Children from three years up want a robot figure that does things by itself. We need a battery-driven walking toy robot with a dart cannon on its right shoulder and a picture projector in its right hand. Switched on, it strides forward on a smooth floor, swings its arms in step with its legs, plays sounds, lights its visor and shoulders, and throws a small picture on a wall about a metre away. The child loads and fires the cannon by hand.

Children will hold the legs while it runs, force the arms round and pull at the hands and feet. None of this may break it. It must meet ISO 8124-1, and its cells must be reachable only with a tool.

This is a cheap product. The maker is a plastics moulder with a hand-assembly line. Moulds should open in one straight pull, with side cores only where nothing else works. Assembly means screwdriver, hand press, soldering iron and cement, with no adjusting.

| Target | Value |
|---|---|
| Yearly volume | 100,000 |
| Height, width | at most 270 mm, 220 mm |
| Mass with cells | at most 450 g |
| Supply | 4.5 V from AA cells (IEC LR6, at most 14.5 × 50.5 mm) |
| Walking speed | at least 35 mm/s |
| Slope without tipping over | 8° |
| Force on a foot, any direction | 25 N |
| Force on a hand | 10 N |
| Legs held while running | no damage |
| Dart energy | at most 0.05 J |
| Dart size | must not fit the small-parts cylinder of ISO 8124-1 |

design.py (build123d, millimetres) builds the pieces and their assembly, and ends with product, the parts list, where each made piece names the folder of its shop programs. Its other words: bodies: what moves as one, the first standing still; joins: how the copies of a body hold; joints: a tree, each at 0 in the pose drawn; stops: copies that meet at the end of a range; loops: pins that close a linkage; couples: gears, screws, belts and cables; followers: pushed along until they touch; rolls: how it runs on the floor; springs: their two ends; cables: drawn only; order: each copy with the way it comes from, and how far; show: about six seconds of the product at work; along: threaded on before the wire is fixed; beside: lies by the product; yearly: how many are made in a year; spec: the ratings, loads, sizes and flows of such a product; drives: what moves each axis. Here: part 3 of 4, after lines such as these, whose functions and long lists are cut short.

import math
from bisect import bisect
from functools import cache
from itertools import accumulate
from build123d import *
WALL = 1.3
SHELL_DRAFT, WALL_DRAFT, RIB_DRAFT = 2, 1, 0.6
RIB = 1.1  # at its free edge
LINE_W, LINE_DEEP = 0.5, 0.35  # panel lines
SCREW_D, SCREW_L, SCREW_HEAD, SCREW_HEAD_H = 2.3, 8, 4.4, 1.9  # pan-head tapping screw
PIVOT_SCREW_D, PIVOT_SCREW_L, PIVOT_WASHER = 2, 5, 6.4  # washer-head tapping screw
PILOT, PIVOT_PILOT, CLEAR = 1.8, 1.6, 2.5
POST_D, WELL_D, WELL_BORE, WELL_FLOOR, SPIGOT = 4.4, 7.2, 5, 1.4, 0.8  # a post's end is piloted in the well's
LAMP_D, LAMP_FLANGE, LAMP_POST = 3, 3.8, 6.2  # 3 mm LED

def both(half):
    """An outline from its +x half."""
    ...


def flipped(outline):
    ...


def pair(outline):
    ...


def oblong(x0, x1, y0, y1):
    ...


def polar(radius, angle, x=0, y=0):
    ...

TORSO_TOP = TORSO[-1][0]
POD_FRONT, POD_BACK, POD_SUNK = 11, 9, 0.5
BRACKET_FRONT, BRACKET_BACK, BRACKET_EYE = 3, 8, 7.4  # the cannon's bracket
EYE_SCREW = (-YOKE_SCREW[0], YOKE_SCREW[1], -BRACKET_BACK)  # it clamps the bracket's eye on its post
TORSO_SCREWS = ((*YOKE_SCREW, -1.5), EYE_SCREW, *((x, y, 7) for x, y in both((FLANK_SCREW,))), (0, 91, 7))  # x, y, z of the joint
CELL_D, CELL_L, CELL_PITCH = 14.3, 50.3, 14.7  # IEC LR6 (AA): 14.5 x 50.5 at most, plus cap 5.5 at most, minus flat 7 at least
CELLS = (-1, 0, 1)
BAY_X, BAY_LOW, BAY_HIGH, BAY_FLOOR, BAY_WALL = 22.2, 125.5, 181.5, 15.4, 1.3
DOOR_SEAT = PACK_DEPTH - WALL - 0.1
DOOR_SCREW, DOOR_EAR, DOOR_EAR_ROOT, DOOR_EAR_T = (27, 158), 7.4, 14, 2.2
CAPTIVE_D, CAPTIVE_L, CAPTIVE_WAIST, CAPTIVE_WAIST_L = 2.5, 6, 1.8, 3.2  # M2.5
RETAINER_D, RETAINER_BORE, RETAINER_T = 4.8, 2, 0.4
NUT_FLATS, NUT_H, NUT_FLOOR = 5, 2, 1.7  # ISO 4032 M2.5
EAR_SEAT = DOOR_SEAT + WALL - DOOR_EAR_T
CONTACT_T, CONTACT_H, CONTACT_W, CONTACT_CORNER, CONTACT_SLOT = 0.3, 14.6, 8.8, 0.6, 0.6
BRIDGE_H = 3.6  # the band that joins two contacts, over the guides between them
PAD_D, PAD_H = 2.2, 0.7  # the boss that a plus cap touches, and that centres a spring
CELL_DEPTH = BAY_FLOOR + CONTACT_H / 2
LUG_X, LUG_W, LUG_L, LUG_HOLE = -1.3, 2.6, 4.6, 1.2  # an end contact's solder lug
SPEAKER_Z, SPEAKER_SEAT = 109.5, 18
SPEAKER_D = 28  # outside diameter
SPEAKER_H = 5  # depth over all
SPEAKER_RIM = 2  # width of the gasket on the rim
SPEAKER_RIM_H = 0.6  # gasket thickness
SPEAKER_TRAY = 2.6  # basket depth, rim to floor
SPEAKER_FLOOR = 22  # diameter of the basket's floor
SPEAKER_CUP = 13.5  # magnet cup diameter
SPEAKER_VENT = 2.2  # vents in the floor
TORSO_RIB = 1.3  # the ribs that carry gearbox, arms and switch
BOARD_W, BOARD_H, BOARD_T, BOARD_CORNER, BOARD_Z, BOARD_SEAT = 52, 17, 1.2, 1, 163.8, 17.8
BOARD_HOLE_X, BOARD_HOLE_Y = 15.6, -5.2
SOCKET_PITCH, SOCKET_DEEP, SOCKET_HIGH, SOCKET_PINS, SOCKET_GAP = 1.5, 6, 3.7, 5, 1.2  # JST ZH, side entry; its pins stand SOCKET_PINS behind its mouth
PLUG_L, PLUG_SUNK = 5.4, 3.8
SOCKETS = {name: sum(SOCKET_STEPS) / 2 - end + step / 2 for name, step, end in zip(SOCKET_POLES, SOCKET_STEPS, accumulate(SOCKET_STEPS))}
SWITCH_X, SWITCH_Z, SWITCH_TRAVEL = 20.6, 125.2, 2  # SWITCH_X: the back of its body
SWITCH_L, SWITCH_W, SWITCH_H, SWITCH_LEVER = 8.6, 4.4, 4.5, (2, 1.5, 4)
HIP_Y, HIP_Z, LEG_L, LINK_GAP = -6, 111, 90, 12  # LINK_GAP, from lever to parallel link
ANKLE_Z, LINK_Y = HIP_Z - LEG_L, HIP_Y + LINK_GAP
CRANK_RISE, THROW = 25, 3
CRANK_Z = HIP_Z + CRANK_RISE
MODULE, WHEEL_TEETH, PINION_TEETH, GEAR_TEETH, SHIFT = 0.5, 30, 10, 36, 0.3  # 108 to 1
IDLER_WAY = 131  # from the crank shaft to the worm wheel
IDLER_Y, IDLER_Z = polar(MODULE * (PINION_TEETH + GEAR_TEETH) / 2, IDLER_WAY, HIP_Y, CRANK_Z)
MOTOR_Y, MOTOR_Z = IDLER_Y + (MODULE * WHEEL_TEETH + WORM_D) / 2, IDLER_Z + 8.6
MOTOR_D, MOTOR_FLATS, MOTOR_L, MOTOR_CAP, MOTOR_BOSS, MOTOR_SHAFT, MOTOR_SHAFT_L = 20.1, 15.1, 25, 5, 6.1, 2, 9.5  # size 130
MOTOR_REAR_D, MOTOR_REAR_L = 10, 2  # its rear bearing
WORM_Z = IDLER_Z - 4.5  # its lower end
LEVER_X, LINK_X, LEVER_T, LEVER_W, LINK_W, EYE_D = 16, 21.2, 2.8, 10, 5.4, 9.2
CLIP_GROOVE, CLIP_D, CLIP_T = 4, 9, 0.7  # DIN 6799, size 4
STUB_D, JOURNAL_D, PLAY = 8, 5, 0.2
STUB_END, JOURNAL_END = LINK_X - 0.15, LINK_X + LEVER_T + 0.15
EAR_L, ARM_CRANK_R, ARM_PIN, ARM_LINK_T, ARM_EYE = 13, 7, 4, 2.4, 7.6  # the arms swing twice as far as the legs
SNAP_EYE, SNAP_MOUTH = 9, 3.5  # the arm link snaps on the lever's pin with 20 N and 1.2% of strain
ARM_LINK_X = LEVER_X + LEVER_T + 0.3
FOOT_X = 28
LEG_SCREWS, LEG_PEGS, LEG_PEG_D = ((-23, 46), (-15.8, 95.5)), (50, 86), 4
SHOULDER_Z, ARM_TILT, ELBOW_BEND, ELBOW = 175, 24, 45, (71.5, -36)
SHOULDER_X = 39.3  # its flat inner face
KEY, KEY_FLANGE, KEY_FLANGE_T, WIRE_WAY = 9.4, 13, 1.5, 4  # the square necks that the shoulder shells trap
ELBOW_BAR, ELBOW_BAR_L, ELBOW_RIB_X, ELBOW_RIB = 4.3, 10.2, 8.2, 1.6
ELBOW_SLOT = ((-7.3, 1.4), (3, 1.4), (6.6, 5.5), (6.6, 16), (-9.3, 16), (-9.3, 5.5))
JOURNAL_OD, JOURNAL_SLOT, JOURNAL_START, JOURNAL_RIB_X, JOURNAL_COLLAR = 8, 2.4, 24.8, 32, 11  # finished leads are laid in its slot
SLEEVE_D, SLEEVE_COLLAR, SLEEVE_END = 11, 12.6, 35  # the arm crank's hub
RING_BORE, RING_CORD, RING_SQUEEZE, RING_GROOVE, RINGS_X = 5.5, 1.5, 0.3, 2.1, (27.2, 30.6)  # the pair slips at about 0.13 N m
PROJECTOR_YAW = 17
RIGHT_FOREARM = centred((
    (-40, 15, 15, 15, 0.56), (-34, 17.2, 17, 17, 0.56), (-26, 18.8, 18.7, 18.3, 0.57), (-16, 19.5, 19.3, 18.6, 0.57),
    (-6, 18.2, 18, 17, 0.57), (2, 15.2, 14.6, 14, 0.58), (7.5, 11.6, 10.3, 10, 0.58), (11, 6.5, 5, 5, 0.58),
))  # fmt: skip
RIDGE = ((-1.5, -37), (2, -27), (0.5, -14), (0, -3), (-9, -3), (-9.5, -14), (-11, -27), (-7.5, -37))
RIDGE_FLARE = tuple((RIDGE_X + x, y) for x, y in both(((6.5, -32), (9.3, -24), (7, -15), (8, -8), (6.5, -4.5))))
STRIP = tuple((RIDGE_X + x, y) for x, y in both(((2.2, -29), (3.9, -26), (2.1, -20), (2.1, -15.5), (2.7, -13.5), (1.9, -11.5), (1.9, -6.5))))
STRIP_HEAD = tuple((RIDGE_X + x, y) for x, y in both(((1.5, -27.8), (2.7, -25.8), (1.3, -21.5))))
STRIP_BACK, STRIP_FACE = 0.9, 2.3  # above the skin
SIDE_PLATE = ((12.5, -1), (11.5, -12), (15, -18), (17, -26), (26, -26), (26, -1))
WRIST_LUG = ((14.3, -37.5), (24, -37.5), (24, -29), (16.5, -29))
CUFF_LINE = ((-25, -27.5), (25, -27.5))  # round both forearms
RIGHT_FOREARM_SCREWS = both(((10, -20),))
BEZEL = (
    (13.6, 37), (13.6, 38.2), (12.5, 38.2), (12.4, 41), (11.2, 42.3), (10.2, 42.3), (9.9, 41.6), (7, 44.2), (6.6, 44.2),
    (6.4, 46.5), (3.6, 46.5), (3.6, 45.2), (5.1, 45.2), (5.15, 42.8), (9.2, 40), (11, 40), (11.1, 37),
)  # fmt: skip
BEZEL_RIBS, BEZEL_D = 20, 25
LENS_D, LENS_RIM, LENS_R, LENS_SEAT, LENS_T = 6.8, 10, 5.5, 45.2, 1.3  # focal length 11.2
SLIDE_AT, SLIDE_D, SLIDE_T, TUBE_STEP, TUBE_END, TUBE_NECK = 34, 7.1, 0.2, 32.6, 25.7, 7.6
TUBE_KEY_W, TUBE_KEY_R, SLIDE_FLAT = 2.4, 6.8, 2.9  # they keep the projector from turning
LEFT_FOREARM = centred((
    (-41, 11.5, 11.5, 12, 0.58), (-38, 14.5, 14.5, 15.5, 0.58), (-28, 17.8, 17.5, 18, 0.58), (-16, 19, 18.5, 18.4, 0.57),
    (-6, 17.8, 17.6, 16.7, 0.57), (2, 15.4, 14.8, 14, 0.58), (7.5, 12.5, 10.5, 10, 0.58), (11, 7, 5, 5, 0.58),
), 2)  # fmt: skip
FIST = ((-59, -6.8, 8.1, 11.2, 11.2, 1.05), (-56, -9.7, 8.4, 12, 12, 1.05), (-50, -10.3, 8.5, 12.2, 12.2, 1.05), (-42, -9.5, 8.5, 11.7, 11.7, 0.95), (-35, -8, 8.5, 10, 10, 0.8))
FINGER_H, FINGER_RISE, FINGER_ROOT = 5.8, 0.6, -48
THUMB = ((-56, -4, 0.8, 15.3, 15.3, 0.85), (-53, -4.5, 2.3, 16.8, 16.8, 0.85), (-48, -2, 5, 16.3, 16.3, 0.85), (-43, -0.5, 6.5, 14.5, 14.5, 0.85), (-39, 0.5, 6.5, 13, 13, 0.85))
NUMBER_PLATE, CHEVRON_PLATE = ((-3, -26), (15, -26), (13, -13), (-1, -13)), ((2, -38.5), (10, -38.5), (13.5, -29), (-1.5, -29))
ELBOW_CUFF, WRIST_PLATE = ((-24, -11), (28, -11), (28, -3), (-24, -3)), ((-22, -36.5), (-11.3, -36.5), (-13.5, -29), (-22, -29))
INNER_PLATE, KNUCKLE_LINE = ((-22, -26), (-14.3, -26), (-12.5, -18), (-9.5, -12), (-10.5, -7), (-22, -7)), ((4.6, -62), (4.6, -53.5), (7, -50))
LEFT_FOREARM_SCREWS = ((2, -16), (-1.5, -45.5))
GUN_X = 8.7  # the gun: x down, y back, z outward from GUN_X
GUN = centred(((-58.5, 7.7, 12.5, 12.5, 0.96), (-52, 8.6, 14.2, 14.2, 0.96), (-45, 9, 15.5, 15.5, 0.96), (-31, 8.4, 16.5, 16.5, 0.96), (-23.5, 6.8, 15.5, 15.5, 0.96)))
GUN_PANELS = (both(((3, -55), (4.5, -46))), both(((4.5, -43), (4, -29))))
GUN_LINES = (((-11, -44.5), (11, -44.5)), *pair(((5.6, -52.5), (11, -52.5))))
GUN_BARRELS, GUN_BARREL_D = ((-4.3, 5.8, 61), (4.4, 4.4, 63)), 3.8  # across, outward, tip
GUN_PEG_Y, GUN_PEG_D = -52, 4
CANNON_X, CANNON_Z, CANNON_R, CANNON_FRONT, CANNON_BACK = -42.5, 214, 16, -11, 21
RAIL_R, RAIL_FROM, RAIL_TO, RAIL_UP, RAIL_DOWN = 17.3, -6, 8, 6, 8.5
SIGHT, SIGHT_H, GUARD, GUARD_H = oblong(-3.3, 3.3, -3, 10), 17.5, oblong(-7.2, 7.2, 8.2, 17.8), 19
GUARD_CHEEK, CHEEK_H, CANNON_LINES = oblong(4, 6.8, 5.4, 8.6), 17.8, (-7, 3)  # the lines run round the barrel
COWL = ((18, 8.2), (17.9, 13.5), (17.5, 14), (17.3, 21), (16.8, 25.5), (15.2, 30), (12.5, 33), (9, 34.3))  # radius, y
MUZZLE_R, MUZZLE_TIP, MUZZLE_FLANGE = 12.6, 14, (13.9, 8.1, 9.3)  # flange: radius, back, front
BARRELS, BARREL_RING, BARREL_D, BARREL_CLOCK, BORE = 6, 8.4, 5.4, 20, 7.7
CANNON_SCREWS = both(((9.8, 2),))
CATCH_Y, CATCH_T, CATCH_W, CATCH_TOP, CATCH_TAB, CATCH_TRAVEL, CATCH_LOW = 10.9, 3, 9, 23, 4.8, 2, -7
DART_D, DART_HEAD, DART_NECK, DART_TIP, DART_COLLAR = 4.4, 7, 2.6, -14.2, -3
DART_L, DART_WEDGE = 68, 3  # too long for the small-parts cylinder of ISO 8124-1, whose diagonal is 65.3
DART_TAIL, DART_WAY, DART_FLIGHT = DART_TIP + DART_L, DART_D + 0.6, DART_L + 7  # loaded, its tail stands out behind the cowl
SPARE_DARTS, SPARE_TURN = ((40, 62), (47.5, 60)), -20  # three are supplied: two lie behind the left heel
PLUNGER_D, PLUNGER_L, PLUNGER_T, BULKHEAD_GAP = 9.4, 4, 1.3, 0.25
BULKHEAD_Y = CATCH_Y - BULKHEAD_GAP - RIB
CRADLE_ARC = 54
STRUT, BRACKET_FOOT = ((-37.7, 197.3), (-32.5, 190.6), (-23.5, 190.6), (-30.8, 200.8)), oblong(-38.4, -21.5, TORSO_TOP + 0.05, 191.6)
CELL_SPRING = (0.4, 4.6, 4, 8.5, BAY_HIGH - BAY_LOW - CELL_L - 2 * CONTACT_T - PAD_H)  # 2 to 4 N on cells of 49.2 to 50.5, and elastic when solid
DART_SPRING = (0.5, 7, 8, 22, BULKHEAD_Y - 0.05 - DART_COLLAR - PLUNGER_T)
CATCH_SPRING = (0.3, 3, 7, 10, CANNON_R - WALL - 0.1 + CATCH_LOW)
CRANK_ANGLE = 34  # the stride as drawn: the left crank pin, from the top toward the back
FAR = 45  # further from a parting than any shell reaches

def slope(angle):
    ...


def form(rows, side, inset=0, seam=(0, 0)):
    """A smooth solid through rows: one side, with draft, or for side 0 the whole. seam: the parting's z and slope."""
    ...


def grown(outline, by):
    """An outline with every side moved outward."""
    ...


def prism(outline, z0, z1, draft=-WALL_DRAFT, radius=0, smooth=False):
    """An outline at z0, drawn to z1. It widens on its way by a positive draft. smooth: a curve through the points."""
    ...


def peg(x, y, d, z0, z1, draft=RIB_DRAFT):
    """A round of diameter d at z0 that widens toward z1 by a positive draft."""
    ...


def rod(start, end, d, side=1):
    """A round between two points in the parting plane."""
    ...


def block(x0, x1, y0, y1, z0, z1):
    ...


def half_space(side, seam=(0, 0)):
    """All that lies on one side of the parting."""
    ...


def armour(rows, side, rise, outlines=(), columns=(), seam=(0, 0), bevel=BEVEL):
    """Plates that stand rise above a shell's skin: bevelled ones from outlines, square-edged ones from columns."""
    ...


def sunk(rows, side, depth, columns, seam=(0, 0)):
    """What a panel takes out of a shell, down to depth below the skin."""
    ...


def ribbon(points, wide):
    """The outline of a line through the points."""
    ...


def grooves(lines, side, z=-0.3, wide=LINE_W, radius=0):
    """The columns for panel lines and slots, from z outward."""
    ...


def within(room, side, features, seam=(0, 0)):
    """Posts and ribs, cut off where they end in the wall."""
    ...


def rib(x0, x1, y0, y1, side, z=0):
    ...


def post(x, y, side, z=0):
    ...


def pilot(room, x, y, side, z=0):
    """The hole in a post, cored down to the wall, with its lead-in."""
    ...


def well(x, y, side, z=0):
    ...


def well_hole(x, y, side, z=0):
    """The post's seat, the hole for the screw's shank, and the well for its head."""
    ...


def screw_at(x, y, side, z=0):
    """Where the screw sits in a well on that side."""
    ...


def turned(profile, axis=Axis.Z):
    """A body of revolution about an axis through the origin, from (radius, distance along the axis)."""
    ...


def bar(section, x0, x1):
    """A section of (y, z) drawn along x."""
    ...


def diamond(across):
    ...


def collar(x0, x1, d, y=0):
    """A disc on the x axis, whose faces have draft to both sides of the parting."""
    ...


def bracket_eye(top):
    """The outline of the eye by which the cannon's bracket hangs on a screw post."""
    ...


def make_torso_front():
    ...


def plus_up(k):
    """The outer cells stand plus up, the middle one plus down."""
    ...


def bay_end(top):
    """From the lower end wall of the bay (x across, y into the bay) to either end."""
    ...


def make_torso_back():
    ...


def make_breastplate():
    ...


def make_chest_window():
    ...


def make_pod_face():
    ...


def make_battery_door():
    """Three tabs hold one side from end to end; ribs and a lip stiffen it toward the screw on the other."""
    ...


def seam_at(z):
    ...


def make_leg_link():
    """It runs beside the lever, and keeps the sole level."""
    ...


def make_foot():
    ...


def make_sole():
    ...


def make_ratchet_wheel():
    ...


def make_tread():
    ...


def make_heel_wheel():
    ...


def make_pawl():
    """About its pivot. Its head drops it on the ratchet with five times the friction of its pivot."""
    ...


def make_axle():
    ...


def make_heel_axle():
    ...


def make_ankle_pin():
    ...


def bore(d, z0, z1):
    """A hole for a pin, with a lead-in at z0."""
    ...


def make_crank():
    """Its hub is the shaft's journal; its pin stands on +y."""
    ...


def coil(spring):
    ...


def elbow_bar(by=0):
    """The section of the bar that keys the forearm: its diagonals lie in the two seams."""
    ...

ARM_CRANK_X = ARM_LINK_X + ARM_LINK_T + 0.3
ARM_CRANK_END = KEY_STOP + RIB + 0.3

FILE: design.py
def make_shoulder_journal():
    """A shaft along x, slotted toward +z for the wires: two grooves for the friction rings at its inner end, a square key at its outer."""
    r, floor, flange = JOURNAL_OD / 2, (JOURNAL_OD + PLAY) / 2 - RING_CORD + RING_SQUEEZE, SHOULDER_X + WALL + 0.3
    seats = [(radius, x + way * wide / 2) for x in RINGS_X for way, radius, wide in ((-1, r, RING_GROOVE + 0.1), (-1, floor, RING_GROOVE), (1, floor, RING_GROOVE), (1, r, RING_GROOVE + 0.1))]
    with BuildPart() as journal:
        add(turned([(0, JOURNAL_START), (r - 0.4, JOURNAL_START), (r, JOURNAL_START + 0.4), *seats, (r, SHOULDER_X - 0.05), (0, SHOULDER_X - 0.05)], Axis.X))
        add(bar(diamond(KEY), SHOULDER_X - 0.05, ARM_CRANK_END))
        add([collar(SLEEVE_END + 0.03, SLEEVE_END + 1.75, JOURNAL_COLLAR), collar(flange, flange + KEY_FLANGE_T, KEY_FLANGE)])
        with BuildSketch(Plane.YZ.offset(JOURNAL_START - 1)):
            Circle(JOURNAL_SLOT / 2)
            wide = JOURNAL_SLOT / 2 + KEY_FLANGE * slope(RIB_DRAFT)
            Polygon((-JOURNAL_SLOT / 2, 0), (JOURNAL_SLOT / 2, 0), (wide, KEY_FLANGE), (-wide, KEY_FLANGE), align=None)
        extrude(amount=ARM_CRANK_END, mode=Mode.SUBTRACT)
    return journal.part


def arm_crank_holes():
    """The bore for the journal, with a lead-in for its rings, and the pilot for the arm link's screw."""
    r = (JOURNAL_OD + PLAY) / 2
    sleeve = turned([(0, ARM_CRANK_X - 0.5), (r, ARM_CRANK_X - 0.5), (r, SLEEVE_END - 1), (r + 0.5, SLEEVE_END), (r + 0.5, SLEEVE_END + 3), (0, SLEEVE_END + 3)], Axis.X)
    return sleeve, Rot(0, 90, 0) * peg(0, ARM_CRANK_R, PIVOT_PILOT + 0.06, ARM_LINK_X - 3, ARM_CRANK_X + 2.6, -RIB_DRAFT)


def make_arm_crank():
    """A sleeve along x that grips the journal's rings, so that a forced arm slips; the crank pin is on +y."""
    plate_end = ARM_CRANK_X + 2.3
    with BuildPart() as crank:
        add(rod((ARM_CRANK_X + 0.5, 0, 0), (SLEEVE_END - 0.5, 0, 0), SLEEVE_D))
        add([collar(ARM_CRANK_X, plate_end, SLEEVE_D + 0.4), collar(JOURNAL_RIB_X + TORSO_RIB + 0.25, SLEEVE_END, SLEEVE_COLLAR)])
        add(collar(ARM_CRANK_X + 0.02, plate_end - 0.02, ARM_EYE, ARM_CRANK_R))
        add(rod((ARM_LINK_X - 0.2, ARM_CRANK_R, 0), (ARM_CRANK_X + 1, ARM_CRANK_R, 0), ARM_PIN))
        add(arm_crank_holes(), mode=Mode.SUBTRACT)
    return crank.part


ARM_PIN_AT = polar(ARM_CRANK_R, -ARM_TILT, 0, SHOULDER_Z)  # y and z in mid-stride
ARM_LINK_L = round(math.dist(ARM_PIN_AT, (HIP_Y + EAR_L, CRANK_Z)), 1)


def make_arm_link():
    """Its lower eye, at the origin, is open toward the back: it snaps on the lever's pin as the arm is laid in the torso."""
    with BuildPart() as link:
        with BuildSketch():
            with Locations((ARM_LINK_L / 2, 0)):
                Rectangle(ARM_LINK_L, 4.5)
            for x, eye in ((0, SNAP_EYE), (ARM_LINK_L, ARM_EYE)):
                with Locations((x, 0)):
                    Circle(eye / 2)
                    Circle((ARM_PIN + PLAY) / 2, mode=Mode.SUBTRACT)
            Polygon(*both(((SNAP_MOUTH / 2 + 1.2, -SNAP_EYE / 2 - 0.2), (SNAP_MOUTH / 2, -ARM_PIN / 2), (SNAP_MOUTH / 2, 0))), align=None, mode=Mode.SUBTRACT)
        extrude(amount=ARM_LINK_T)
    return link.part


# ---------------------------------------------------------------- forearms
def elbow_socket(side, hand, yaw=0):
    """Two ribs with their notches for the elbow's bar, and the slot for the upper arm. hand: 1 left, -1 right."""
    turn = Rot(0, 0, yaw)
    ribs = [turn * rib(way * ELBOW_RIB_X, way * (ELBOW_RIB_X + ELBOW_RIB), -ELBOW_BAR - 2.5, 2.9 if side > 0 else ELBOW_BAR + 2, side) for way in (1, -1)]
    notch = turn * Rot(ELBOW_BEND, 0, 0) * bar(elbow_bar(0.05), -ELBOW_BAR_L - 0.2, ELBOW_BAR_L + 0.2)
    slot = turn * prism(ELBOW_SLOT if hand > 0 else flipped(ELBOW_SLOT), -1, 25, WALL_DRAFT, 2)
    return ribs, [notch, slot][: 1 + (side > 0)]


def projector_mouth(side, by=0):
    front = RIGHT_FOREARM[0][0]
    return rod((0, front + WALL + 0.8, 0), (0, front - 1 - 20 * by, 0), BEZEL_D + 0.2 + 2 * by, side)


def right_forearm_half(side, features, hollows):
    ribs, cuts = elbow_socket(side, -1, PROJECTOR_YAW)
    ribs.append(rib(-20, 20, -TUBE_STEP + 0.1, -TUBE_STEP + 0.2 + RIB, side))
    if side > 0:
        cuts.append(prism(oblong(-TUBE_KEY_W / 2 - 0.15, TUBE_KEY_W / 2 + 0.15, -TUBE_STEP - 1, -TUBE_END), 0, TUBE_KEY_R + 0.2, -RIB_DRAFT))
    cuts += [projector_mouth(side), rod((0, -TUBE_STEP - 1, 0), (0, -TUBE_END, 0), TUBE_NECK + 0.15, side)]
    plates = [(1, pair(SIDE_PLATE)), (1.9, pair(WRIST_LUG))]
    if side > 0:
        plates += [(0.6, [RIDGE_FLARE]), (1.6, [RIDGE])]
        cuts.append(sunk(RIGHT_FOREARM, side, 0.1 - STRIP_BACK, prism(grown(STRIP, 0.1), 12, 30, RIB_DRAFT, 0.8)))
    with BuildPart() as half:
        add(form(RIGHT_FOREARM, side))
        add(sunk(RIGHT_FOREARM, side, LINE_DEEP, grooves([CUFF_LINE], side)), mode=Mode.SUBTRACT)
        add([armour(RIGHT_FOREARM, side, rise, outlines) for rise, outlines in plates])
        add([form(RIGHT_FOREARM, side, WALL), half_space(-side)], mode=Mode.SUBTRACT)
        add(within(form(RIGHT_FOREARM, side, WALL / 2), side, ribs + features))
        add(cuts + hollows, mode=Mode.SUBTRACT)
    return half.part


def make_right_forearm_top():
    pilots = [pilot(form(RIGHT_FOREARM, 1, WALL), x, y, 1) for x, y in RIGHT_FOREARM_SCREWS]
    return right_forearm_half(1, [post(x, y, 1) for x, y in RIGHT_FOREARM_SCREWS], pilots)


def make_right_forearm_bottom():
    return right_forearm_half(-1, [well(x, y, -1) for x, y in RIGHT_FOREARM_SCREWS], [well_hole(x, y, -1) for x, y in RIGHT_FOREARM_SCREWS])


@cache
def strip_blank():
    with BuildPart() as blank:
        add(prism(STRIP, 12, 30, -RIB_DRAFT, 0.7))
        add(form(RIGHT_FOREARM, 1, -STRIP_FACE), mode=Mode.INTERSECT)
        add(armour(RIGHT_FOREARM, 1, STRIP_FACE + 0.5, columns=[prism(STRIP_HEAD, 14, 30, -RIB_DRAFT)]))
    return blank.part


def make_forearm_strip():
    with BuildPart() as strip:
        add(strip_blank())
        add(form(RIGHT_FOREARM, 1, -STRIP_BACK), mode=Mode.SUBTRACT)
    return strip.part


def make_bezel():
    """The projector's pieces lie along z, measured forward from the elbow."""
    (outer, low), (inner, high) = BEZEL[6], BEZEL[7]
    with BuildPart() as bezel:
        add(turned(BEZEL))
        with BuildSketch(Plane.XZ) as fin:
            Polygon((inner - 0.6, high - 0.4), (outer + 0.4, low - 0.8), (outer + 0.4, low + 0.6), (inner + 0.5, high + 0.7), (inner - 0.6, high + 0.7), align=None)
        blade = extrude(fin.sketch, 0.5, both=True, mode=Mode.PRIVATE)
        with PolarLocations(0, BEZEL_RIBS):
            add(blade)
    return bezel.part


def make_lens():
    sag = LENS_R - math.sqrt(LENS_R**2 - (LENS_D / 2) ** 2)
    with BuildPart() as lens:
        with Locations((0, 0, LENS_SEAT + sag - LENS_R)):
            Sphere(LENS_R)
        split(bisect_by=Plane.XY.offset(LENS_SEAT))
        add(peg(0, 0, LENS_RIM, LENS_SEAT - LENS_T, LENS_SEAT, 0))
    return lens.part


def make_projector_tube():
    """Its key, and the flat in its bore, lie toward +y."""
    front, r, bore_r, lamp_r = LENS_SEAT - LENS_T, LENS_RIM / 2 + 0.05, SLIDE_D / 2 + 0.05, 2.55
    with BuildPart() as tube:
        add(turned([(r, front), (r + 0.12, TUBE_STEP), (TUBE_NECK / 2, TUBE_STEP), (TUBE_NECK / 2 - 0.08, TUBE_END), (lamp_r + 0.1, TUBE_END),
                    (lamp_r, SLIDE_AT), (bore_r, SLIDE_AT), (bore_r + 0.11, front)]))  # fmt: skip
        add(prism(oblong(-TUBE_KEY_W / 2, TUBE_KEY_W / 2, lamp_r + 0.5, TUBE_KEY_R), TUBE_STEP, TUBE_STEP - 4, -RIB_DRAFT))
        add(prism(oblong(-2.4, 2.4, SLIDE_FLAT + 0.05, bore_r + 0.5), SLIDE_AT, front, -RIB_DRAFT))
    return tube.part


def make_slide():
    with BuildPart() as film:
        with BuildSketch():
            Circle(SLIDE_D / 2)
            split(bisect_by=Plane.XZ.offset(-SLIDE_FLAT))
        extrude(amount=SLIDE_T)
    return film.part

@cache
def left_forearm_body(side, inset=0):
    with BuildPart() as body:
        add(form(LEFT_FOREARM, side, inset))
        add(form(FIST, side, inset))
        if side > 0:
            add(form(THUMB, side, inset))
    return body.part


def gun_notch(side, by=0):
    return rod((GUN_X - 3, GUN_PEG_Y, 0), (GUN_X + 2 + 40 * by, GUN_PEG_Y, 0), GUN_PEG_D + 0.15 + 2 * by, side)


def left_forearm_half(side, features, hollows):
    ribs, cuts = elbow_socket(side, 1)
    with BuildPart() as fingers:  # the two middle ones stand out
        add(prism(oblong(-15, GUN_X - 3, FIST[0][0] - 5, FINGER_ROOT), -side, side * FINGER_H))
        add(form(FIST, side, -FINGER_RISE), mode=Mode.INTERSECT)
    with BuildPart() as half:
        add(left_forearm_body(side))
        add(fingers.part)
        add([sunk(rows, side, LINE_DEEP, grooves([line], side)) for rows, line in ((LEFT_FOREARM, CUFF_LINE), (FIST, KNUCKLE_LINE))], mode=Mode.SUBTRACT)
        plates = (0.7, [ELBOW_CUFF]), (1.2, [INNER_PLATE, NUMBER_PLATE, CHEVRON_PLATE][: 2 + side]), (1.9, [WRIST_PLATE])
        add([armour(LEFT_FOREARM, side, rise, outlines) for rise, outlines in plates])
        add([left_forearm_body(side, WALL), half_space(-side)], mode=Mode.SUBTRACT)
        add(within(left_forearm_body(side, WALL / 2), side, ribs + features))
        add([*cuts, *hollows, gun_notch(side)], mode=Mode.SUBTRACT)
    return half.part


def make_left_forearm_top():
    pilots = [pilot(left_forearm_body(1, WALL), x, y, 1) for x, y in LEFT_FOREARM_SCREWS]
    return left_forearm_half(1, [post(x, y, 1) for x, y in LEFT_FOREARM_SCREWS], pilots)


def make_left_forearm_bottom():
    return left_forearm_half(-1, [well(x, y, -1) for x, y in LEFT_FOREARM_SCREWS], [well_hole(x, y, -1) for x, y in LEFT_FOREARM_SCREWS])


GUN_AT = Pos(GUN_X, 0, 0) * Rot(0, 90, 0)  # on the left forearm


def gun_seat(inset):
    """The forearm, as the gun lies on it."""
    return GUN_AT.inverse() * form(LEFT_FOREARM, 0, inset)


def make_gun():
    front = GUN[0][0]
    with BuildPart() as gun:
        add(form(GUN, 1))
        add(sunk(GUN, 1, LINE_DEEP, grooves(GUN_LINES, 1)), mode=Mode.SUBTRACT)
        add(armour(GUN, 1, 0.7, GUN_PANELS))
        add([rod((x, front + 1, z), (x, -tip, z), GUN_BARREL_D) for x, z, tip in GUN_BARRELS])
        add([form(GUN, 1, WALL), half_space(-1)], mode=Mode.SUBTRACT)
        add(gun_seat(-0.15), mode=Mode.SUBTRACT)
        add(within(form(GUN, 1, WALL / 2), 1, [peg(0, GUN_PEG_Y, GUN_PEG_D - 0.05, -3, FAR)]))
    return gun.part


# ---------------------------------------------------------------- cannon
@cache
def cannon_body(side, inset=0):
    r, front = CANNON_R - inset, CANNON_FRONT + inset
    nose = [(r, front - 1)] if inset else [(r - 1.6, front - 0.5), (r, front + 1.5)]
    with BuildPart() as body:
        add(Rot(0, 90 + 90 * side, 0) * turned([(0, nose[0][1]), *nose, (r, CANNON_BACK + 2), (0, CANNON_BACK + 2)], Axis.Y))
        ends = oblong(-30, 30, CANNON_BACK - inset, 40), oblong(-30, 30, -40, front)
        add([prism(grown(end, -20 * slope(RIB_DRAFT)), -side * 20, side * 20, RIB_DRAFT) for end in ends], mode=Mode.SUBTRACT)
        if side > 0:
            add(prism(grown(GUARD, -inset), 8, GUARD_H - inset, -3, 1.8 - inset))
    return body.part


def cannon_mouth(side, by=0):
    return rod((0, CANNON_FRONT - 1 - 20 * by, 0), (0, CANNON_FRONT + WALL + 0.5, 0), 2 * (MUZZLE_R + 0.1 + by), side)


def dart_way(side, by=0):
    """Through both bulkheads and the back."""
    return rod((0, BULKHEAD_Y - 1, 0), (0, CANNON_BACK + 1 + 20 * by, 0), DART_WAY + 2 * by, side)


def cannon_half(side, features):
    seat = 0.2 - MUZZLE_FLANGE[1]
    with BuildPart() as rails:
        add(prism(oblong(-25, 25, RAIL_FROM, RAIL_TO), -side, side * (RAIL_UP if side > 0 else RAIL_DOWN)))
        add(rod((0, RAIL_FROM - 1, 0), (0, RAIL_TO + 1, 0), 2 * RAIL_R, side), mode=Mode.INTERSECT)
    with BuildPart() as lines:
        add(grooves([((-20, y), (20, y)) for y in CANNON_LINES], side))
        add(rod((0, CANNON_FRONT, 0), (0, CANNON_BACK, 0), 2 * (CANNON_R - LINE_DEEP), side), mode=Mode.SUBTRACT)
    walls = [rib(-20, 20, y, y + RIB, side) for y in (seat, BULKHEAD_Y, CATCH_Y + CATCH_T + BULKHEAD_GAP)]
    walls += [rib(way * (CATCH_W / 2 + 0.3), way * (CATCH_W / 2 + 0.3 + RIB), BULKHEAD_Y + 0.5, CATCH_Y + CATCH_T + 0.8, side) for way in (1, -1)]
    holes = [rod((0, seat - 0.5, 0), (0, seat + 2, 0), 2 * MUZZLE_R - 0.4, side), dart_way(side)]
    with BuildPart() as half:
        add(cannon_body(side))
        add(lines.part, mode=Mode.SUBTRACT)
        add(rails.part)
        if side > 0:
            add([prism(SIGHT, CANNON_R - 1.2, SIGHT_H, -12, 0.8), *(prism(cheek, CANNON_R - 2.5, CHEEK_H, -6, 0.6) for cheek in pair(GUARD_CHEEK))])
        add([cannon_body(side, WALL), half_space(-side)], mode=Mode.SUBTRACT)
        add(within(cannon_body(side, WALL / 2), side, walls + features))
        add([cannon_mouth(side), *holes], mode=Mode.SUBTRACT)
    return half.part


def make_cannon_top():
    slot = oblong(-CATCH_TAB / 2 - 0.2, CATCH_TAB / 2 + 0.2, CATCH_Y - 0.15, CATCH_Y + CATCH_T + 0.15)
    with BuildPart() as top:
        add(cannon_half(1, [post(x, y, 1) for x, y in CANNON_SCREWS]))
        add([pilot(cannon_body(1, WALL), x, y, 1) for x, y in CANNON_SCREWS], mode=Mode.SUBTRACT)
        add(prism(slot, GUARD_H - WALL - 0.1, GUARD_H + 1, WALL_DRAFT), mode=Mode.SUBTRACT)
    return top.part


def make_cannon_bottom():
    with BuildPart() as bottom:
        add(cannon_half(-1, [well(x, y, -1) for x, y in CANNON_SCREWS]))
        add([well_hole(x, y, -1) for x, y in CANNON_SCREWS], mode=Mode.SUBTRACT)
        add(block(-1.7, 1.7, -MUZZLE_FLANGE[1], 2 - MUZZLE_FLANGE[1], -11, WALL + 0.15 - CANNON_R), mode=Mode.SUBTRACT)  # for the muzzle's key
    return bottom.part


@cache
def cowl_body(inset=0):
    """Along z, which points back."""
    skin = [(r - 1.35 * inset, y - inset * (y > 25)) for r, y in COWL if not inset or not 13 < y < 15]
    (_, rim), (_, end) = skin[0], skin[-1]
    with BuildPart() as body:
        with BuildSketch(Plane.XZ):
            with BuildLine():
                Polyline((0, end), (0, rim), *skin[:-4])
                Spline(*skin[-5:])
                Line(skin[-1], (0, end))
            make_face()
        revolve(axis=Axis.Z)
    return body.part


def cowl_notch(by=0):
    """For the trigger's guard, which lies toward -y."""
    return prism(grown(oblong(GUARD[0][0] - 0.1, GUARD[1][0] + 0.1, -25, -12), by), GUARD[2][1] + by, 0, WALL_DRAFT)


def make_cannon_cowl():
    with BuildPart() as lines:  # one along each side
        add(prism(oblong(-20, 20, -LINE_W / 2, LINE_W / 2), 0, COWL[5][1], RIB_DRAFT))
        add(cowl_body(0.2), mode=Mode.SUBTRACT)
    with BuildPart() as cowl:
        add(cowl_body())
        add(lines.part, mode=Mode.SUBTRACT)
        add([cowl_body(WALL), cowl_notch()], mode=Mode.SUBTRACT)
        add([peg(0, 0, 2 * CANNON_R + 0.15, CANNON_BACK + 0.2, 0), peg(0, 0, DART_WAY + 0.6, CANNON_BACK, FAR, 0)], mode=Mode.SUBTRACT)
    return cowl.part


def make_muzzle():
    """Along z, which points forward: six dummy barrels round the live one, whose tube guides the plunger."""
    (flange, back, front), face, tube = MUZZLE_FLANGE, MUZZLE_TIP - 1, PLUNGER_D / 2 + 0.15
    with BuildPart() as muzzle:
        add(turned([(flange, back), (flange, front), (MUZZLE_R, front), (MUZZLE_R - 0.1, face - 1.2), (MUZZLE_R - 1.2, face), (BORE / 2 + 1.3, face),
                    (BORE / 2 + 1, face + 0.5), (BORE / 2 + 0.1, face + 0.5), (BORE / 2, face - WALL), (tube, face - WALL), (tube + 0.15, -2),
                    (tube + 1.1, -2), (tube + 1.3, face - WALL), (MUZZLE_R - 1.7, face - WALL), (MUZZLE_R - 1.5, back)]))  # fmt: skip
        r = BARREL_D / 2
        ring = turned([(0, face - 0.5), (r, face - 0.5), (r - 0.2, MUZZLE_TIP), (r - 1.1, MUZZLE_TIP), (r - 1.3, face + 0.2), (0.8, face + 0.2), (0.5, MUZZLE_TIP - 0.2), (0, MUZZLE_TIP - 0.2)])
        with PolarLocations(BARREL_RING, BARRELS, BARREL_CLOCK):
            add(ring)
        add(block(-1.5, 1.5, -flange + 0.2, 0.1 - MUZZLE_R, back - 1.3, back))  # key
    return muzzle.part


def make_catch():
    """A flat slider, y up from the bore. The lower edge of its eye lies in the dart's neck."""
    shoulder, floor, eye = GUARD_H - WALL - 0.05, WALL - CANNON_R, DART_D + 0.8
    with BuildPart() as catch:
        with BuildSketch():
            Polygon(*both(((0.8, floor + CATCH_TRAVEL + 0.05), (0.8, CATCH_LOW), (CATCH_W / 2, CATCH_LOW), (CATCH_W / 2, shoulder), (CATCH_TAB / 2, shoulder),
                           (CATCH_TAB / 2, CATCH_TOP - 0.6), (CATCH_TAB / 2 - 0.6, CATCH_TOP))), align=None)  # fmt: skip
            with Locations((0, (eye + CATCH_TRAVEL) / 2 - DART_NECK / 2 - 0.05)):
                SlotCenterToCenter(CATCH_TRAVEL, eye, rotation=90, mode=Mode.SUBTRACT)
        extrude(amount=CATCH_T)
        chamfer(catch.faces().sort_by(Axis.Z)[-1].inner_wires()[0].edges(), 1.1)  # a lead-in for the dart's tail
        with Locations((0, (GUARD_H + CATCH_TOP) / 2, CATCH_T)):
            Box(CATCH_TAB - 1.8, CATCH_TOP - GUARD_H - 1.4, 1.2, mode=Mode.SUBTRACT)  # the recess in its tab
        for z in (0, CATCH_T - 0.75):  # the foot is slim enough for its spring
            add(block(-2, 2, floor, CATCH_LOW, z, z + 0.75), mode=Mode.SUBTRACT)
    return catch.part


def make_dart():
    """Along y, as it lies in the bore: a blunt head, a collar that the plunger pushes, a neck, and a long tail whose end wedges the catch down."""
    shank, head, neck = DART_D / 2, DART_HEAD / 2, DART_NECK / 2
    with BuildPart() as dart:
        with BuildSketch(Plane.ZY):
            with BuildLine():
                nose = ThreePointArc((0, DART_TIP), (0.6 * head, DART_TIP + 0.5), (head, DART_TIP + 2))
                Polyline(nose @ 1, (head, DART_TIP + 2.8), (shank, DART_TIP + 3.3), (shank, DART_COLLAR - 1.8), (head, DART_COLLAR - 1.3), (head, DART_COLLAR),
                         (shank, DART_COLLAR), (shank, CATCH_Y - 0.6), (neck, CATCH_Y - 0.3), (neck, CATCH_Y + CATCH_T), (shank, CATCH_Y + CATCH_T),
                         (shank, DART_TAIL - DART_WEDGE), (neck, DART_TAIL), (0, DART_TAIL), nose @ 0)  # fmt: skip
            make_face()
        revolve(axis=Axis.Y)
    return dart.part


def make_plunger():
    """A cup that seats the spring, z toward the back."""
    with BuildPart() as plunger:
        add(peg(0, 0, PLUNGER_D, PLUNGER_L, 0, -RIB_DRAFT))
        add([peg(0, 0, DART_SPRING[1] + 0.3, PLUNGER_T, PLUNGER_L + 1), bore(DART_D + 0.4, 0, PLUNGER_T)], mode=Mode.SUBTRACT)
    return plunger.part


def make_dart_spring():
    return coil(DART_SPRING)


def make_catch_spring():
    return coil(CATCH_SPRING)


def make_cannon_bracket():
    """Drawn as the torso is: a cradle with two lips, a cored strut, a foot, and an eye that a torso screw clamps on its post."""
    back, inner = -BRACKET_BACK, CANNON_R + 0.03
    sector = (CANNON_X, CANNON_Z), *(polar(40, 270 + way * CRADLE_ARC, CANNON_X, CANNON_Z) for way in (-1, 1))
    with BuildPart() as bracket:
        add(peg(CANNON_X, CANNON_Z, 2 * (inner + 2.6), back, BRACKET_FRONT, -RIB_DRAFT))
        add(prism(sector, back, BRACKET_FRONT + 1, -RIB_DRAFT), mode=Mode.INTERSECT)
        add([peg(*polar(inner + 1.8, 270 + way * (CRADLE_ARC - 1.5), CANNON_X, CANNON_Z), 3.2, back, BRACKET_FRONT + 0.8, -RIB_DRAFT) for way in (-1, 1)])
        add(prism(STRUT, back, BRACKET_FRONT - 0.3, -RIB_DRAFT))
        add([prism(ribbon(edge, 1), BRACKET_FRONT - 0.5, BRACKET_FRONT + 0.4) for edge in (grown(STRUT, -0.7)[k : k + 2] for k in (0, 2))])
        add(prism(BRACKET_FOOT, back, BRACKET_FRONT + 1.5, -RIB_DRAFT))
        add(prism(bracket_eye(TORSO_TOP + 0.6), back, BRACKET_FRONT - 0.5, -RIB_DRAFT))
        add(peg(*EYE_SCREW[:2], POST_D + 0.1, back, BRACKET_FRONT), mode=Mode.SUBTRACT)
        hooks = [[polar(inner + out, 270 + way * (CRADLE_ARC - 9), CANNON_X, CANNON_Z) for out in (-1, 1.3)] for way in (-1, 1)]
        add(grooves(hooks, 1, BRACKET_FRONT - 2.5, 1.3), mode=Mode.SUBTRACT)  # the lips look hooked from the front
        add([peg(CANNON_X, CANNON_Z, 2 * inner, back, BRACKET_FRONT + 1), prism(grown(STRUT, -1.6), back, BRACKET_FRONT - 1.8, -RIB_DRAFT)], mode=Mode.SUBTRACT)
    return bracket.part


# ---------------------------------------------------------------- contacts and board
def contact_outline(cells):
    """One plate with a solder lug below it, or two with a notch between them."""
    half = (CONTACT_W + (cells - 1) * CELL_PITCH) / 2
    left, right, y = (LUG_X - LUG_W / 2, LUG_X + LUG_W / 2, -LUG_L) if cells == 1 else (CONTACT_W - half, half - CONTACT_W, CONTACT_H - BRIDGE_H)
    return (-half, 0), (left, 0), (left, y), (right, y), (right, 0), (half, 0), (half, CONTACT_H), (-half, CONTACT_H)


def contact(cells):
    """Flat against a bay's end wall: x across, y up from the bay's floor, z toward the cells, with an embossed boss for each."""
    with BuildPart() as strip:
        with BuildSketch() as blank:
            Polygon(*contact_outline(cells), align=None)
            fillet(blank.vertices(), CONTACT_CORNER)
            if cells == 1:
                with Locations((LUG_X, LUG_W / 2 - LUG_L)):
                    Circle(LUG_HOLE / 2, mode=Mode.SUBTRACT)
        extrude(amount=CONTACT_T)
        for z, mode in ((CONTACT_T, Mode.ADD), (0, Mode.SUBTRACT)):
            with Locations((0, CONTACT_H / 2, z + PAD_H / 2)), GridLocations(CELL_PITCH, 0, cells, 1):
                Cone(PAD_D / 2 + PAD_H, PAD_D / 2, PAD_H, mode=mode)
    return strip.part


def make_bridge_contact():
    return contact(2)


def make_end_contact():
    return contact(1)


def make_cell_spring():
    return coil(CELL_SPRING)


def make_sound_board():
    with BuildPart() as board:
        with BuildSketch():
            RectangleRounded(BOARD_W, BOARD_H, BOARD_CORNER)
            with Locations((0, BOARD_HOLE_Y)), GridLocations(2 * BOARD_HOLE_X, 0, 2, 1):
                Circle(CLEAR / 2, mode=Mode.SUBTRACT)
        extrude(amount=BOARD_T)
    return board.part


# ---------------------------------------------------------------- bought parts
def motor_can(d, z0, length):
    with BuildPart() as can:
        with BuildSketch(Plane.XY.offset(z0)):
            Circle(d / 2)
            Rectangle(d + 1, MOTOR_FLATS + d - MOTOR_D, mode=Mode.INTERSECT)
        extrude(amount=-length)
    return can.part


def make_motor():
    with BuildPart() as motor:
        add(motor_can(MOTOR_D, 0, MOTOR_L - MOTOR_CAP))
        fillet(motor.faces().sort_by(Axis.Z)[-1].edges(), 0.9)
        add(motor_can(MOTOR_D - 1, MOTOR_CAP - MOTOR_L, MOTOR_CAP))
        add([peg(0, 0, MOTOR_BOSS, 0, 1.6, 0), peg(0, 0, MOTOR_REAR_D, -MOTOR_L, -MOTOR_L - MOTOR_REAR_L, 0)])
        Cylinder(MOTOR_SHAFT / 2 + 0.02, 5.2, mode=Mode.SUBTRACT)
        with Locations((0, 0, -MOTOR_L - 1.5)), GridLocations(0.66 * MOTOR_D, 0, 2, 1):
            Box(0.4, 2, 3)  # terminals
    return motor.part


def make_motor_shaft():
    with BuildPart() as shaft:
        add(peg(0, 0, MOTOR_SHAFT, -2.5, MOTOR_SHAFT_L, 0))
        chamfer(shaft.edges().group_by(Axis.Z)[-1], 0.2)
    return shaft.part


def make_speaker_basket():
    a, b, g = SPEAKER_D / 2 - SPEAKER_RIM - 0.8, SPEAKER_FLOOR / 2, -SPEAKER_RIM_H
    with BuildPart() as basket:
        with BuildSketch(Plane.XZ):  # 0.5 mm sheet, pressed to a tray with a flat rim
            with BuildLine():
                Polyline((0, -SPEAKER_TRAY), (b, -SPEAKER_TRAY), (a, g), (SPEAKER_D / 2, g), (SPEAKER_D / 2, g - 0.5), (a + 0.5, g - 0.5), (b + 0.4, -SPEAKER_TRAY - 0.5), (0, -SPEAKER_TRAY - 0.5), close=True)
            make_face()
        revolve(axis=Axis.Z)
        with PolarLocations((SPEAKER_CUP + SPEAKER_FLOOR) / 4, 6):
            Cylinder(SPEAKER_VENT / 2, 100, mode=Mode.SUBTRACT)
        with Locations((0, 0, -SPEAKER_H)):
            Cylinder(SPEAKER_CUP / 2, SPEAKER_H - SPEAKER_TRAY, align=(Align.CENTER, Align.CENTER, Align.MIN))  # the magnet in its cup
        fillet(basket.edges().group_by(Axis.Z)[0], 0.5)
    return basket.part


def make_speaker_cone():
    a, g, c = SPEAKER_D / 2 - SPEAKER_RIM, -SPEAKER_RIM_H, SPEAKER_CUP * 0.36
    roll, low = 0.07 * SPEAKER_D, -SPEAKER_TRAY + 0.6
    with BuildPart() as cone:
        with BuildSketch(Plane.XZ):  # rim, roll, cone and dome: one curve drawn twice, 0.25 mm apart
            with BuildLine():
                for up in (0, 0.25):
                    Line((a - 0.02, g + up), (a - 0.8, g + up))
                    ThreePointArc((a - 0.8, g + up), (a - 0.8 - roll / 2, g + up + 0.1 * roll), (a - 0.8 - roll, g + up))
                    Line((a - 0.8 - roll, g + up), (c, low + up))
                    ThreePointArc((c, low + up), (c / 2, low + up + 0.19 * c), (0, low + up + 0.25 * c))
                Line((a - 0.02, g), (a - 0.02, g + 0.25))
                Line((0, low + 0.25 * c), (0, low + 0.25 * c + 0.25))
            make_face()
        revolve(axis=Axis.Z)
    return cone.part


def make_speaker_gasket():
    with BuildPart() as gasket:
        Cylinder(SPEAKER_D / 2, SPEAKER_RIM_H, align=(Align.CENTER, Align.CENTER, Align.MAX))
        Cylinder(SPEAKER_D / 2 - SPEAKER_RIM, SPEAKER_RIM_H, align=(Align.CENTER, Align.CENTER, Align.MAX), mode=Mode.SUBTRACT)
    return gasket.part


def make_speaker_terminals():
    wide = (SPEAKER_FLOOR - SPEAKER_CUP) / 2 - 0.6
    with BuildPart() as terminals:
        with Locations((0, -(SPEAKER_FLOOR + SPEAKER_CUP) / 4, -SPEAKER_TRAY - 0.5)):
            Box(SPEAKER_CUP * 0.38, wide, 0.6, align=(Align.CENTER, Align.CENTER, Align.MAX))
        with Locations((-SPEAKER_CUP * 0.1, -(SPEAKER_FLOOR + SPEAKER_CUP) / 4, -SPEAKER_TRAY - 1.1), (SPEAKER_CUP * 0.1, -(SPEAKER_FLOOR + SPEAKER_CUP) / 4, -SPEAKER_TRAY - 1.1)):
            Cylinder(min(wide, SPEAKER_CUP * 0.2) * 0.4, 0.2, align=(Align.CENTER, Align.CENTER, Align.MAX))  # solder
    return terminals.part


def make_switch():
    """x along its travel, z along its lever from the back of its body; the lugs point to -y."""
    wide, high, _ = SWITCH_LEVER
    with BuildPart() as body:
        add(block(-SWITCH_L / 2, SWITCH_L / 2, -SWITCH_W / 2, SWITCH_W / 2, 0, SWITCH_H))
        with Locations((0, 0, SWITCH_H)):
            Box(wide + SWITCH_TRAVEL, high + 0.2, 2, mode=Mode.SUBTRACT)
        with Locations((0, -SWITCH_W / 2 - 1.5, 1.6)), GridLocations(2, 0, 3, 1):
            Box(0.6, 3, 0.4)
    return body.part


def make_switch_lever():
    wide, high, length = SWITCH_LEVER
    with BuildPart() as lever:
        add(block(-wide / 2, wide / 2, -high / 2, high / 2, SWITCH_H - 0.95, SWITCH_H + length))
    return lever.part


def plug_nose(poles, by=0):
    """A JST ZH plug lies along y, with the mouth of its socket at the origin and the board at z = 0."""
    half = (poles + 1) * SOCKET_PITCH / 2 - 0.4 + by
    return block(-half, half, -PLUG_SUNK, 0, 0.5 - by, SOCKET_HIGH - 0.5 + by)


def make_socket(poles):
    with BuildPart() as socket:
        Box((poles + 1) * SOCKET_PITCH, SOCKET_DEEP, SOCKET_HIGH, align=(Align.CENTER, Align.MAX, Align.MIN))
        add(plug_nose(poles), mode=Mode.SUBTRACT)
    return socket.part


def make_plug(poles):
    with BuildPart() as plug:
        add(plug_nose(poles, 0.01))
        with Locations((0, 0, SOCKET_HIGH / 2)):
            Box((poles + 1) * SOCKET_PITCH, PLUG_L - PLUG_SUNK, SOCKET_HIGH - 0.3, align=(Align.CENTER, Align.MIN, Align.CENTER))
    return plug.part


def led(d, high):
    with BuildPart() as lamp:
        add(peg(0, 0, d, 0, high, 0))
        fillet(lamp.edges().group_by(Axis.Z)[-1], d / 2 - 0.15)
        add(peg(0, 0, d + 0.8, 0, 1, 0))
        with Locations((0, 0, -2)), GridLocations(2.5, 0, 2, 1):
            Box(0.5, 0.5, 4)
    return lamp.part


def make_lamp():
    return led(LAMP_D, 5.2)


def make_projector_lamp():
    return led(5, 8.6)


def make_friction_ring():
    with BuildPart() as ring:
        Torus((RING_BORE + RING_CORD) / 2, RING_CORD / 2)
    return ring.part


def make_cell():
    r = CELL_D / 2
    with BuildPart() as cell:
        add(turned([(0, 0), (r - 0.4, 0), (r, 0.5), (r, CELL_L - 1.7), (r - 0.4, CELL_L - 1.2), (2.55, CELL_L - 1.2), (2.55, CELL_L), (0, CELL_L)]))
    return cell.part


def screw(d, length, head, high, washer=0):
    r = d / 2
    brim = [(washer / 2, 0), (washer / 2, 0.5), (head / 2, 0.5)] if washer else [(head / 2, 0)]
    with BuildPart() as fastener:
        add(turned([(0, -length), (0.22 * r, -length), (r, 0.8 * d - length), (r, 0), *brim, (head / 2, 0.58 * high), (0.33 * head, high), (0, high)]))
        with Locations((0, 0, high)), PolarLocations(0, 2, angular_range=180):
            Box(0.55 * head, 0.5, high, mode=Mode.SUBTRACT)  # cross recess
    return fastener.part


def make_screw():
    return screw(SCREW_D, SCREW_L, SCREW_HEAD, SCREW_HEAD_H)


def make_short_screw():
    return screw(SCREW_D, SCREW_L - 2, SCREW_HEAD, SCREW_HEAD_H)


def make_captive_screw():
    r, waist = CAPTIVE_D / 2, CAPTIVE_WAIST / 2
    with BuildPart() as fastener:
        add(turned([(0, -CAPTIVE_L), (r - 0.3, -CAPTIVE_L), (r, 0.3 - CAPTIVE_L), (r, -CAPTIVE_WAIST_L), (waist, -CAPTIVE_WAIST_L), (waist, 0),
                    (2 * r, 0), (2 * r, 0.9), (1.2 * r, 2), (0, 2)]))  # fmt: skip
        with Locations((0, 0, 2)), PolarLocations(0, 2, angular_range=180):
            Box(2.6, 0.5, 2, mode=Mode.SUBTRACT)  # cross recess
    return fastener.part


def make_retainer():
    with BuildPart() as washer:
        with BuildSketch():
            Circle(RETAINER_D / 2)
            Circle(RETAINER_BORE / 2, mode=Mode.SUBTRACT)
        extrude(amount=RETAINER_T)
    return washer.part


def make_nut():
    with BuildPart() as nut:
        with BuildSketch():
            RegularPolygon(NUT_FLATS / 2, 6, major_radius=False)
            Circle(CAPTIVE_D / 2, mode=Mode.SUBTRACT)
        extrude(amount=NUT_H)
    return nut.part


def make_clip():
    """Open toward +x."""
    with BuildPart() as clip:
        with BuildSketch():
            Circle(CLIP_D / 2)
            Circle(CLIP_GROOVE / 2, mode=Mode.SUBTRACT)
            with Locations((CLIP_D / 2, 0)):
                Rectangle(CLIP_D, 0.84 * CLIP_GROOVE, mode=Mode.SUBTRACT)
        extrude(amount=CLIP_T)
    return clip.part


def make_pivot_screw():
    return screw(PIVOT_SCREW_D, PIVOT_SCREW_L, 3.8, 1.7, PIVOT_WASHER)


# ---------------------------------------------------------------- the stride, and where everything stands
LEFT, RIGHT = 1, -1


def about(y, z, angle):
    """A turn about the x axis through (y, z)."""
    return Pos(0, y, z) * Rot(angle, 0, 0) * Pos(0, -y, -z)


def leg_angle(hand, crank=CRANK_ANGLE):
    """Positive with the foot behind."""
    up, back = polar(hand * THROW, crank)
    return -math.degrees(math.atan2(back, CRANK_RISE + up))


def ear_at(leg):
    return polar(math.hypot(EAR_L, CRANK_RISE), math.degrees(math.atan2(CRANK_RISE, EAR_L)) + leg, HIP_Y, HIP_Z)


def arm_angle(leg):
    """Where the arm link puts the arm, from mid-stride."""
    y, z = ear_at(leg)
    span = math.hypot(y, z - SHOULDER_Z)
    opening = math.acos((span**2 + ARM_CRANK_R**2 - ARM_LINK_L**2) / (2 * span * ARM_CRANK_R))
    return math.degrees(math.atan2(z - SHOULDER_Z, y) + opening) + ARM_TILT


HANDS = (LEFT, RIGHT)
LEG_SWING = math.degrees(math.asin(THROW / CRANK_RISE))
LEG_NOW = {hand: leg_angle(hand) for hand in HANDS}
ARM_NOW = {hand: arm_angle(LEG_NOW[hand]) for hand in HANDS}
EAR_NOW = {hand: ear_at(LEG_NOW[hand]) for hand in HANDS}
ARM_PIN_NOW = {hand: polar(ARM_CRANK_R, ARM_NOW[hand] - ARM_TILT, 0, SHOULDER_Z) for hand in HANDS}
STEP = {hand: polar(LEG_L, LEG_NOW[hand] - 90, 0, LEG_L) for hand in HANDS}  # how far each foot is from under its hip

FRONT, SIDE = Plane.XZ.location, Plane.YZ.location
LEG_AT = {hand: about(HIP_Y, HIP_Z, LEG_NOW[hand]) * SIDE for hand in HANDS}
FOOT_AT = {hand: Pos(hand * FOOT_X, *STEP[hand]) for hand in HANDS}
ARM_AT = {hand: Pos(0, 0, SHOULDER_Z) * Rot(ARM_NOW[hand] - ARM_TILT, 0, 0) * FRONT for hand in HANDS}
JOURNAL_AT = {hand: ARM_AT[hand] * Rot(-90, 0, 0) * Rot(0, 90 - 90 * hand, 0) for hand in HANDS}
FOREARM_AT = {hand: ARM_AT[hand] * Pos(hand * ELBOW[0], ELBOW[1]) * Rot(-ELBOW_BEND, 0, 0) * Rot(0, 0, -PROJECTOR_YAW * (hand < 0)) for hand in HANDS}
PROJECTOR_AT = FOREARM_AT[RIGHT] * FRONT
CANNON_AT = Pos(CANNON_X, 0, CANNON_Z)
BACKWARD = Rot(-90, 0, 0)  # z to +y
CRANK_AT = SIDE * Pos(HIP_Y, CRANK_Z) * Rot(0, 0, -CRANK_ANGLE)
IDLER_TURN = IDLER_WAY + 180 + 180 / PINION_TEETH + (IDLER_WAY + CRANK_ANGLE) * GEAR_TEETH / PINION_TEETH  # in mesh
WORM_TURN = 90 - IDLER_TURN * WHEEL_TEETH - 360 * (IDLER_Z - WORM_Z) / (math.pi * MODULE)  # in mesh
MOTOR_AT = SIDE * Pos(MOTOR_Y, MOTOR_Z) * Rot(90, 0, 0)
SWITCH_AT = SIDE * Pos(0, SWITCH_Z, SWITCH_X)
SPEAKER_AT = FRONT * Pos(0, SPEAKER_Z, -SPEAKER_SEAT) * Rot(180, 0, 0)
BOARD_AT = FRONT * Pos(0, BOARD_Z, BOARD_SEAT)
SOCKET_AT = {name: BOARD_AT * Pos(x, BOARD_H / 2, BOARD_T) for name, x in SOCKETS.items()}
DOOR_SCREW_AT = FRONT * Pos(*DOOR_SCREW, -EAR_SEAT) * Rot(180, 0, 0)  # on the seat of the door's ear, z toward the back


def outward(hand, y, z, x):
    """At (y, z) and x from the middle, with z pointing away from it."""
    return SIDE * Pos(y, z, hand * x) * Rot(0, 90 - 90 * hand, 0)


def flat_at(hand, y, z, x, thick, angle):
    """A flat link whose inner face lies x from the middle."""
    return SIDE * Pos(y, z, x if hand > 0 else -x - thick) * Rot(0, 0, angle)


def link_angle(hand):
    (y0, z0), (y1, z1) = EAR_NOW[hand], ARM_PIN_NOW[hand]
    return math.degrees(math.atan2(z1 - z0, y1 - y0))


def contact_at(top, x):
    return FRONT * bay_end(top) * Pos(x, 0, -BAY_FLOOR) * Rot(-90, 0, 0)


def cell_at(k):
    """Its plus cap touches the boss of a contact."""
    cap = BAY_HIGH - CONTACT_T - PAD_H if plus_up(k) else BAY_LOW + CONTACT_T + PAD_H
    return Pos(k * CELL_PITCH, CELL_DEPTH, cap) * Rot(0 if plus_up(k) else 180, 0, 0) * Pos(0, 0, -CELL_L)


def cell_spring_at(k):
    return contact_at(not plus_up(k), k * CELL_PITCH) * Pos(0, CONTACT_H / 2, CONTACT_T)


def dart_on_floor(x, y):
    """It rests on its collar and its tail."""
    tilt = math.degrees(math.atan2((DART_HEAD - DART_D) / 2, DART_TAIL - DART_WEDGE - DART_COLLAR))
    return Pos(x, y) * Rot(0, 0, SPARE_TURN) * Rot(-tilt, 0, 0) * Pos(0, -DART_COLLAR, DART_HEAD / 2)


def leg_screws(hand):
    return [LEG_AT[hand] * screw_at(y, z, -hand, hand * seam_at(z)) for y, z in LEG_SCREWS]


def pivot_screws(hand):
    """Leg link, and both ends of the arm link."""
    on_ear = outward(hand, *EAR_NOW[hand], LEVER_X + LEVER_T + ARM_LINK_T + 0.5)
    return [outward(hand, LINK_Y, HIP_Z, JOURNAL_END), on_ear, outward(-hand, *ARM_PIN_NOW[hand], 0.2 - ARM_LINK_X)]


if __name__ == "__main__":
    tapping, short, pivot, lamp, cell, dart = make_screw(), make_short_screw(), make_pivot_screw(), make_lamp(), make_cell(), make_dart()
    foot, sole, axle, ankle_pin, crank, journal = make_foot(), make_sole(), make_axle(), make_ankle_pin(), make_crank(), make_shoulder_journal()
    ratchet, tread, heel_wheel, pawl = make_ratchet_wheel(), make_tread(), make_heel_wheel(), make_pawl()
    heel_axle, arm_crank, ring = make_heel_axle(), make_arm_crank(), make_friction_ring()
    leg_link, arm_link, bridge, end_contact = make_leg_link(), make_arm_link(), make_bridge_contact(), make_end_contact()
    cell_spring, clip = make_cell_spring(), make_clip()
    lamp_socket, lamp_plug, lamp_leads = make_socket(2), make_plug(2), ("left", "helmet", "right")
    assembly = Compound(children=[
        FRONT * make_torso_back(),  # Torso back-1
        FRONT * make_torso_front(),  # Torso front-1
        FRONT * make_breastplate(),  # Breastplate-1
        FRONT * make_chest_window(),  # Chest window-1
        FRONT * Pos(0, 0, POD_FRONT - POD_SUNK) * make_pod_face(),  # Pod face-1

        *[FRONT * screw_at(x, y, -1, z) * tapping for x, y, z in TORSO_SCREWS],  # Torso screw
        FRONT * Pos(0, 0, -DOOR_SEAT) * make_battery_door(),  # Battery door-1
        DOOR_SCREW_AT * Pos(0, 0, DOOR_EAR_T) * make_captive_screw(),  # Door screw-1
        DOOR_SCREW_AT * Pos(0, 0, -RETAINER_T - 0.05) * make_retainer(),  # Door screw retainer-1
        DOOR_SCREW_AT * Pos(0, 0, -NUT_FLOOR - NUT_H) * Rot(0, 0, 90) * make_nut(),  # Door nut-1
        *[contact_at(top, CELL_PITCH / 2) * bridge for top in (0, 1)],  # Bridge contact
        *[contact_at(top, -CELL_PITCH) * end_contact for top in (0, 1)],  # End contact
        *[cell_spring_at(k) * cell_spring for k in CELLS],  # Cell spring
        *[cell_at(k) * cell for k in CELLS],  # Cell
        SPEAKER_AT * make_speaker_basket(),  # Speaker basket-1
        SPEAKER_AT * make_speaker_cone(),  # Speaker cone-1
        SPEAKER_AT * make_speaker_gasket(),  # Speaker gasket-1
        SPEAKER_AT * make_speaker_terminals(),  # Speaker terminals-1
        BOARD_AT * make_sound_board(),  # Sound board-1
        *[BOARD_AT * Pos(way * BOARD_HOLE_X, BOARD_HOLE_Y, BOARD_T) * short for way in HANDS],  # Board screw
        *[SOCKET_AT[name] * lamp_socket for name in lamp_leads],  # Lamp socket
        *[SOCKET_AT[name] * lamp_plug for name in lamp_leads],  # Lamp plug
        SOCKET_AT["projector"] * make_socket(3),  # Projector socket-1
        SOCKET_AT["projector"] * make_plug(3),  # Projector plug-1
        SOCKET_AT["motor"] * make_socket(4),  # Motor socket-1
        SOCKET_AT["motor"] * make_plug(4),  # Motor plug-1
        SOCKET_AT["back"] * make_socket(6),  # Supply socket-1
        SOCKET_AT["back"] * make_plug(6),  # Supply plug-1
        SWITCH_AT * make_switch(),  # Switch-1
        SWITCH_AT * Pos(-SWITCH_TRAVEL / 2, 0, 0) * make_switch_lever(),  # Switch lever-1
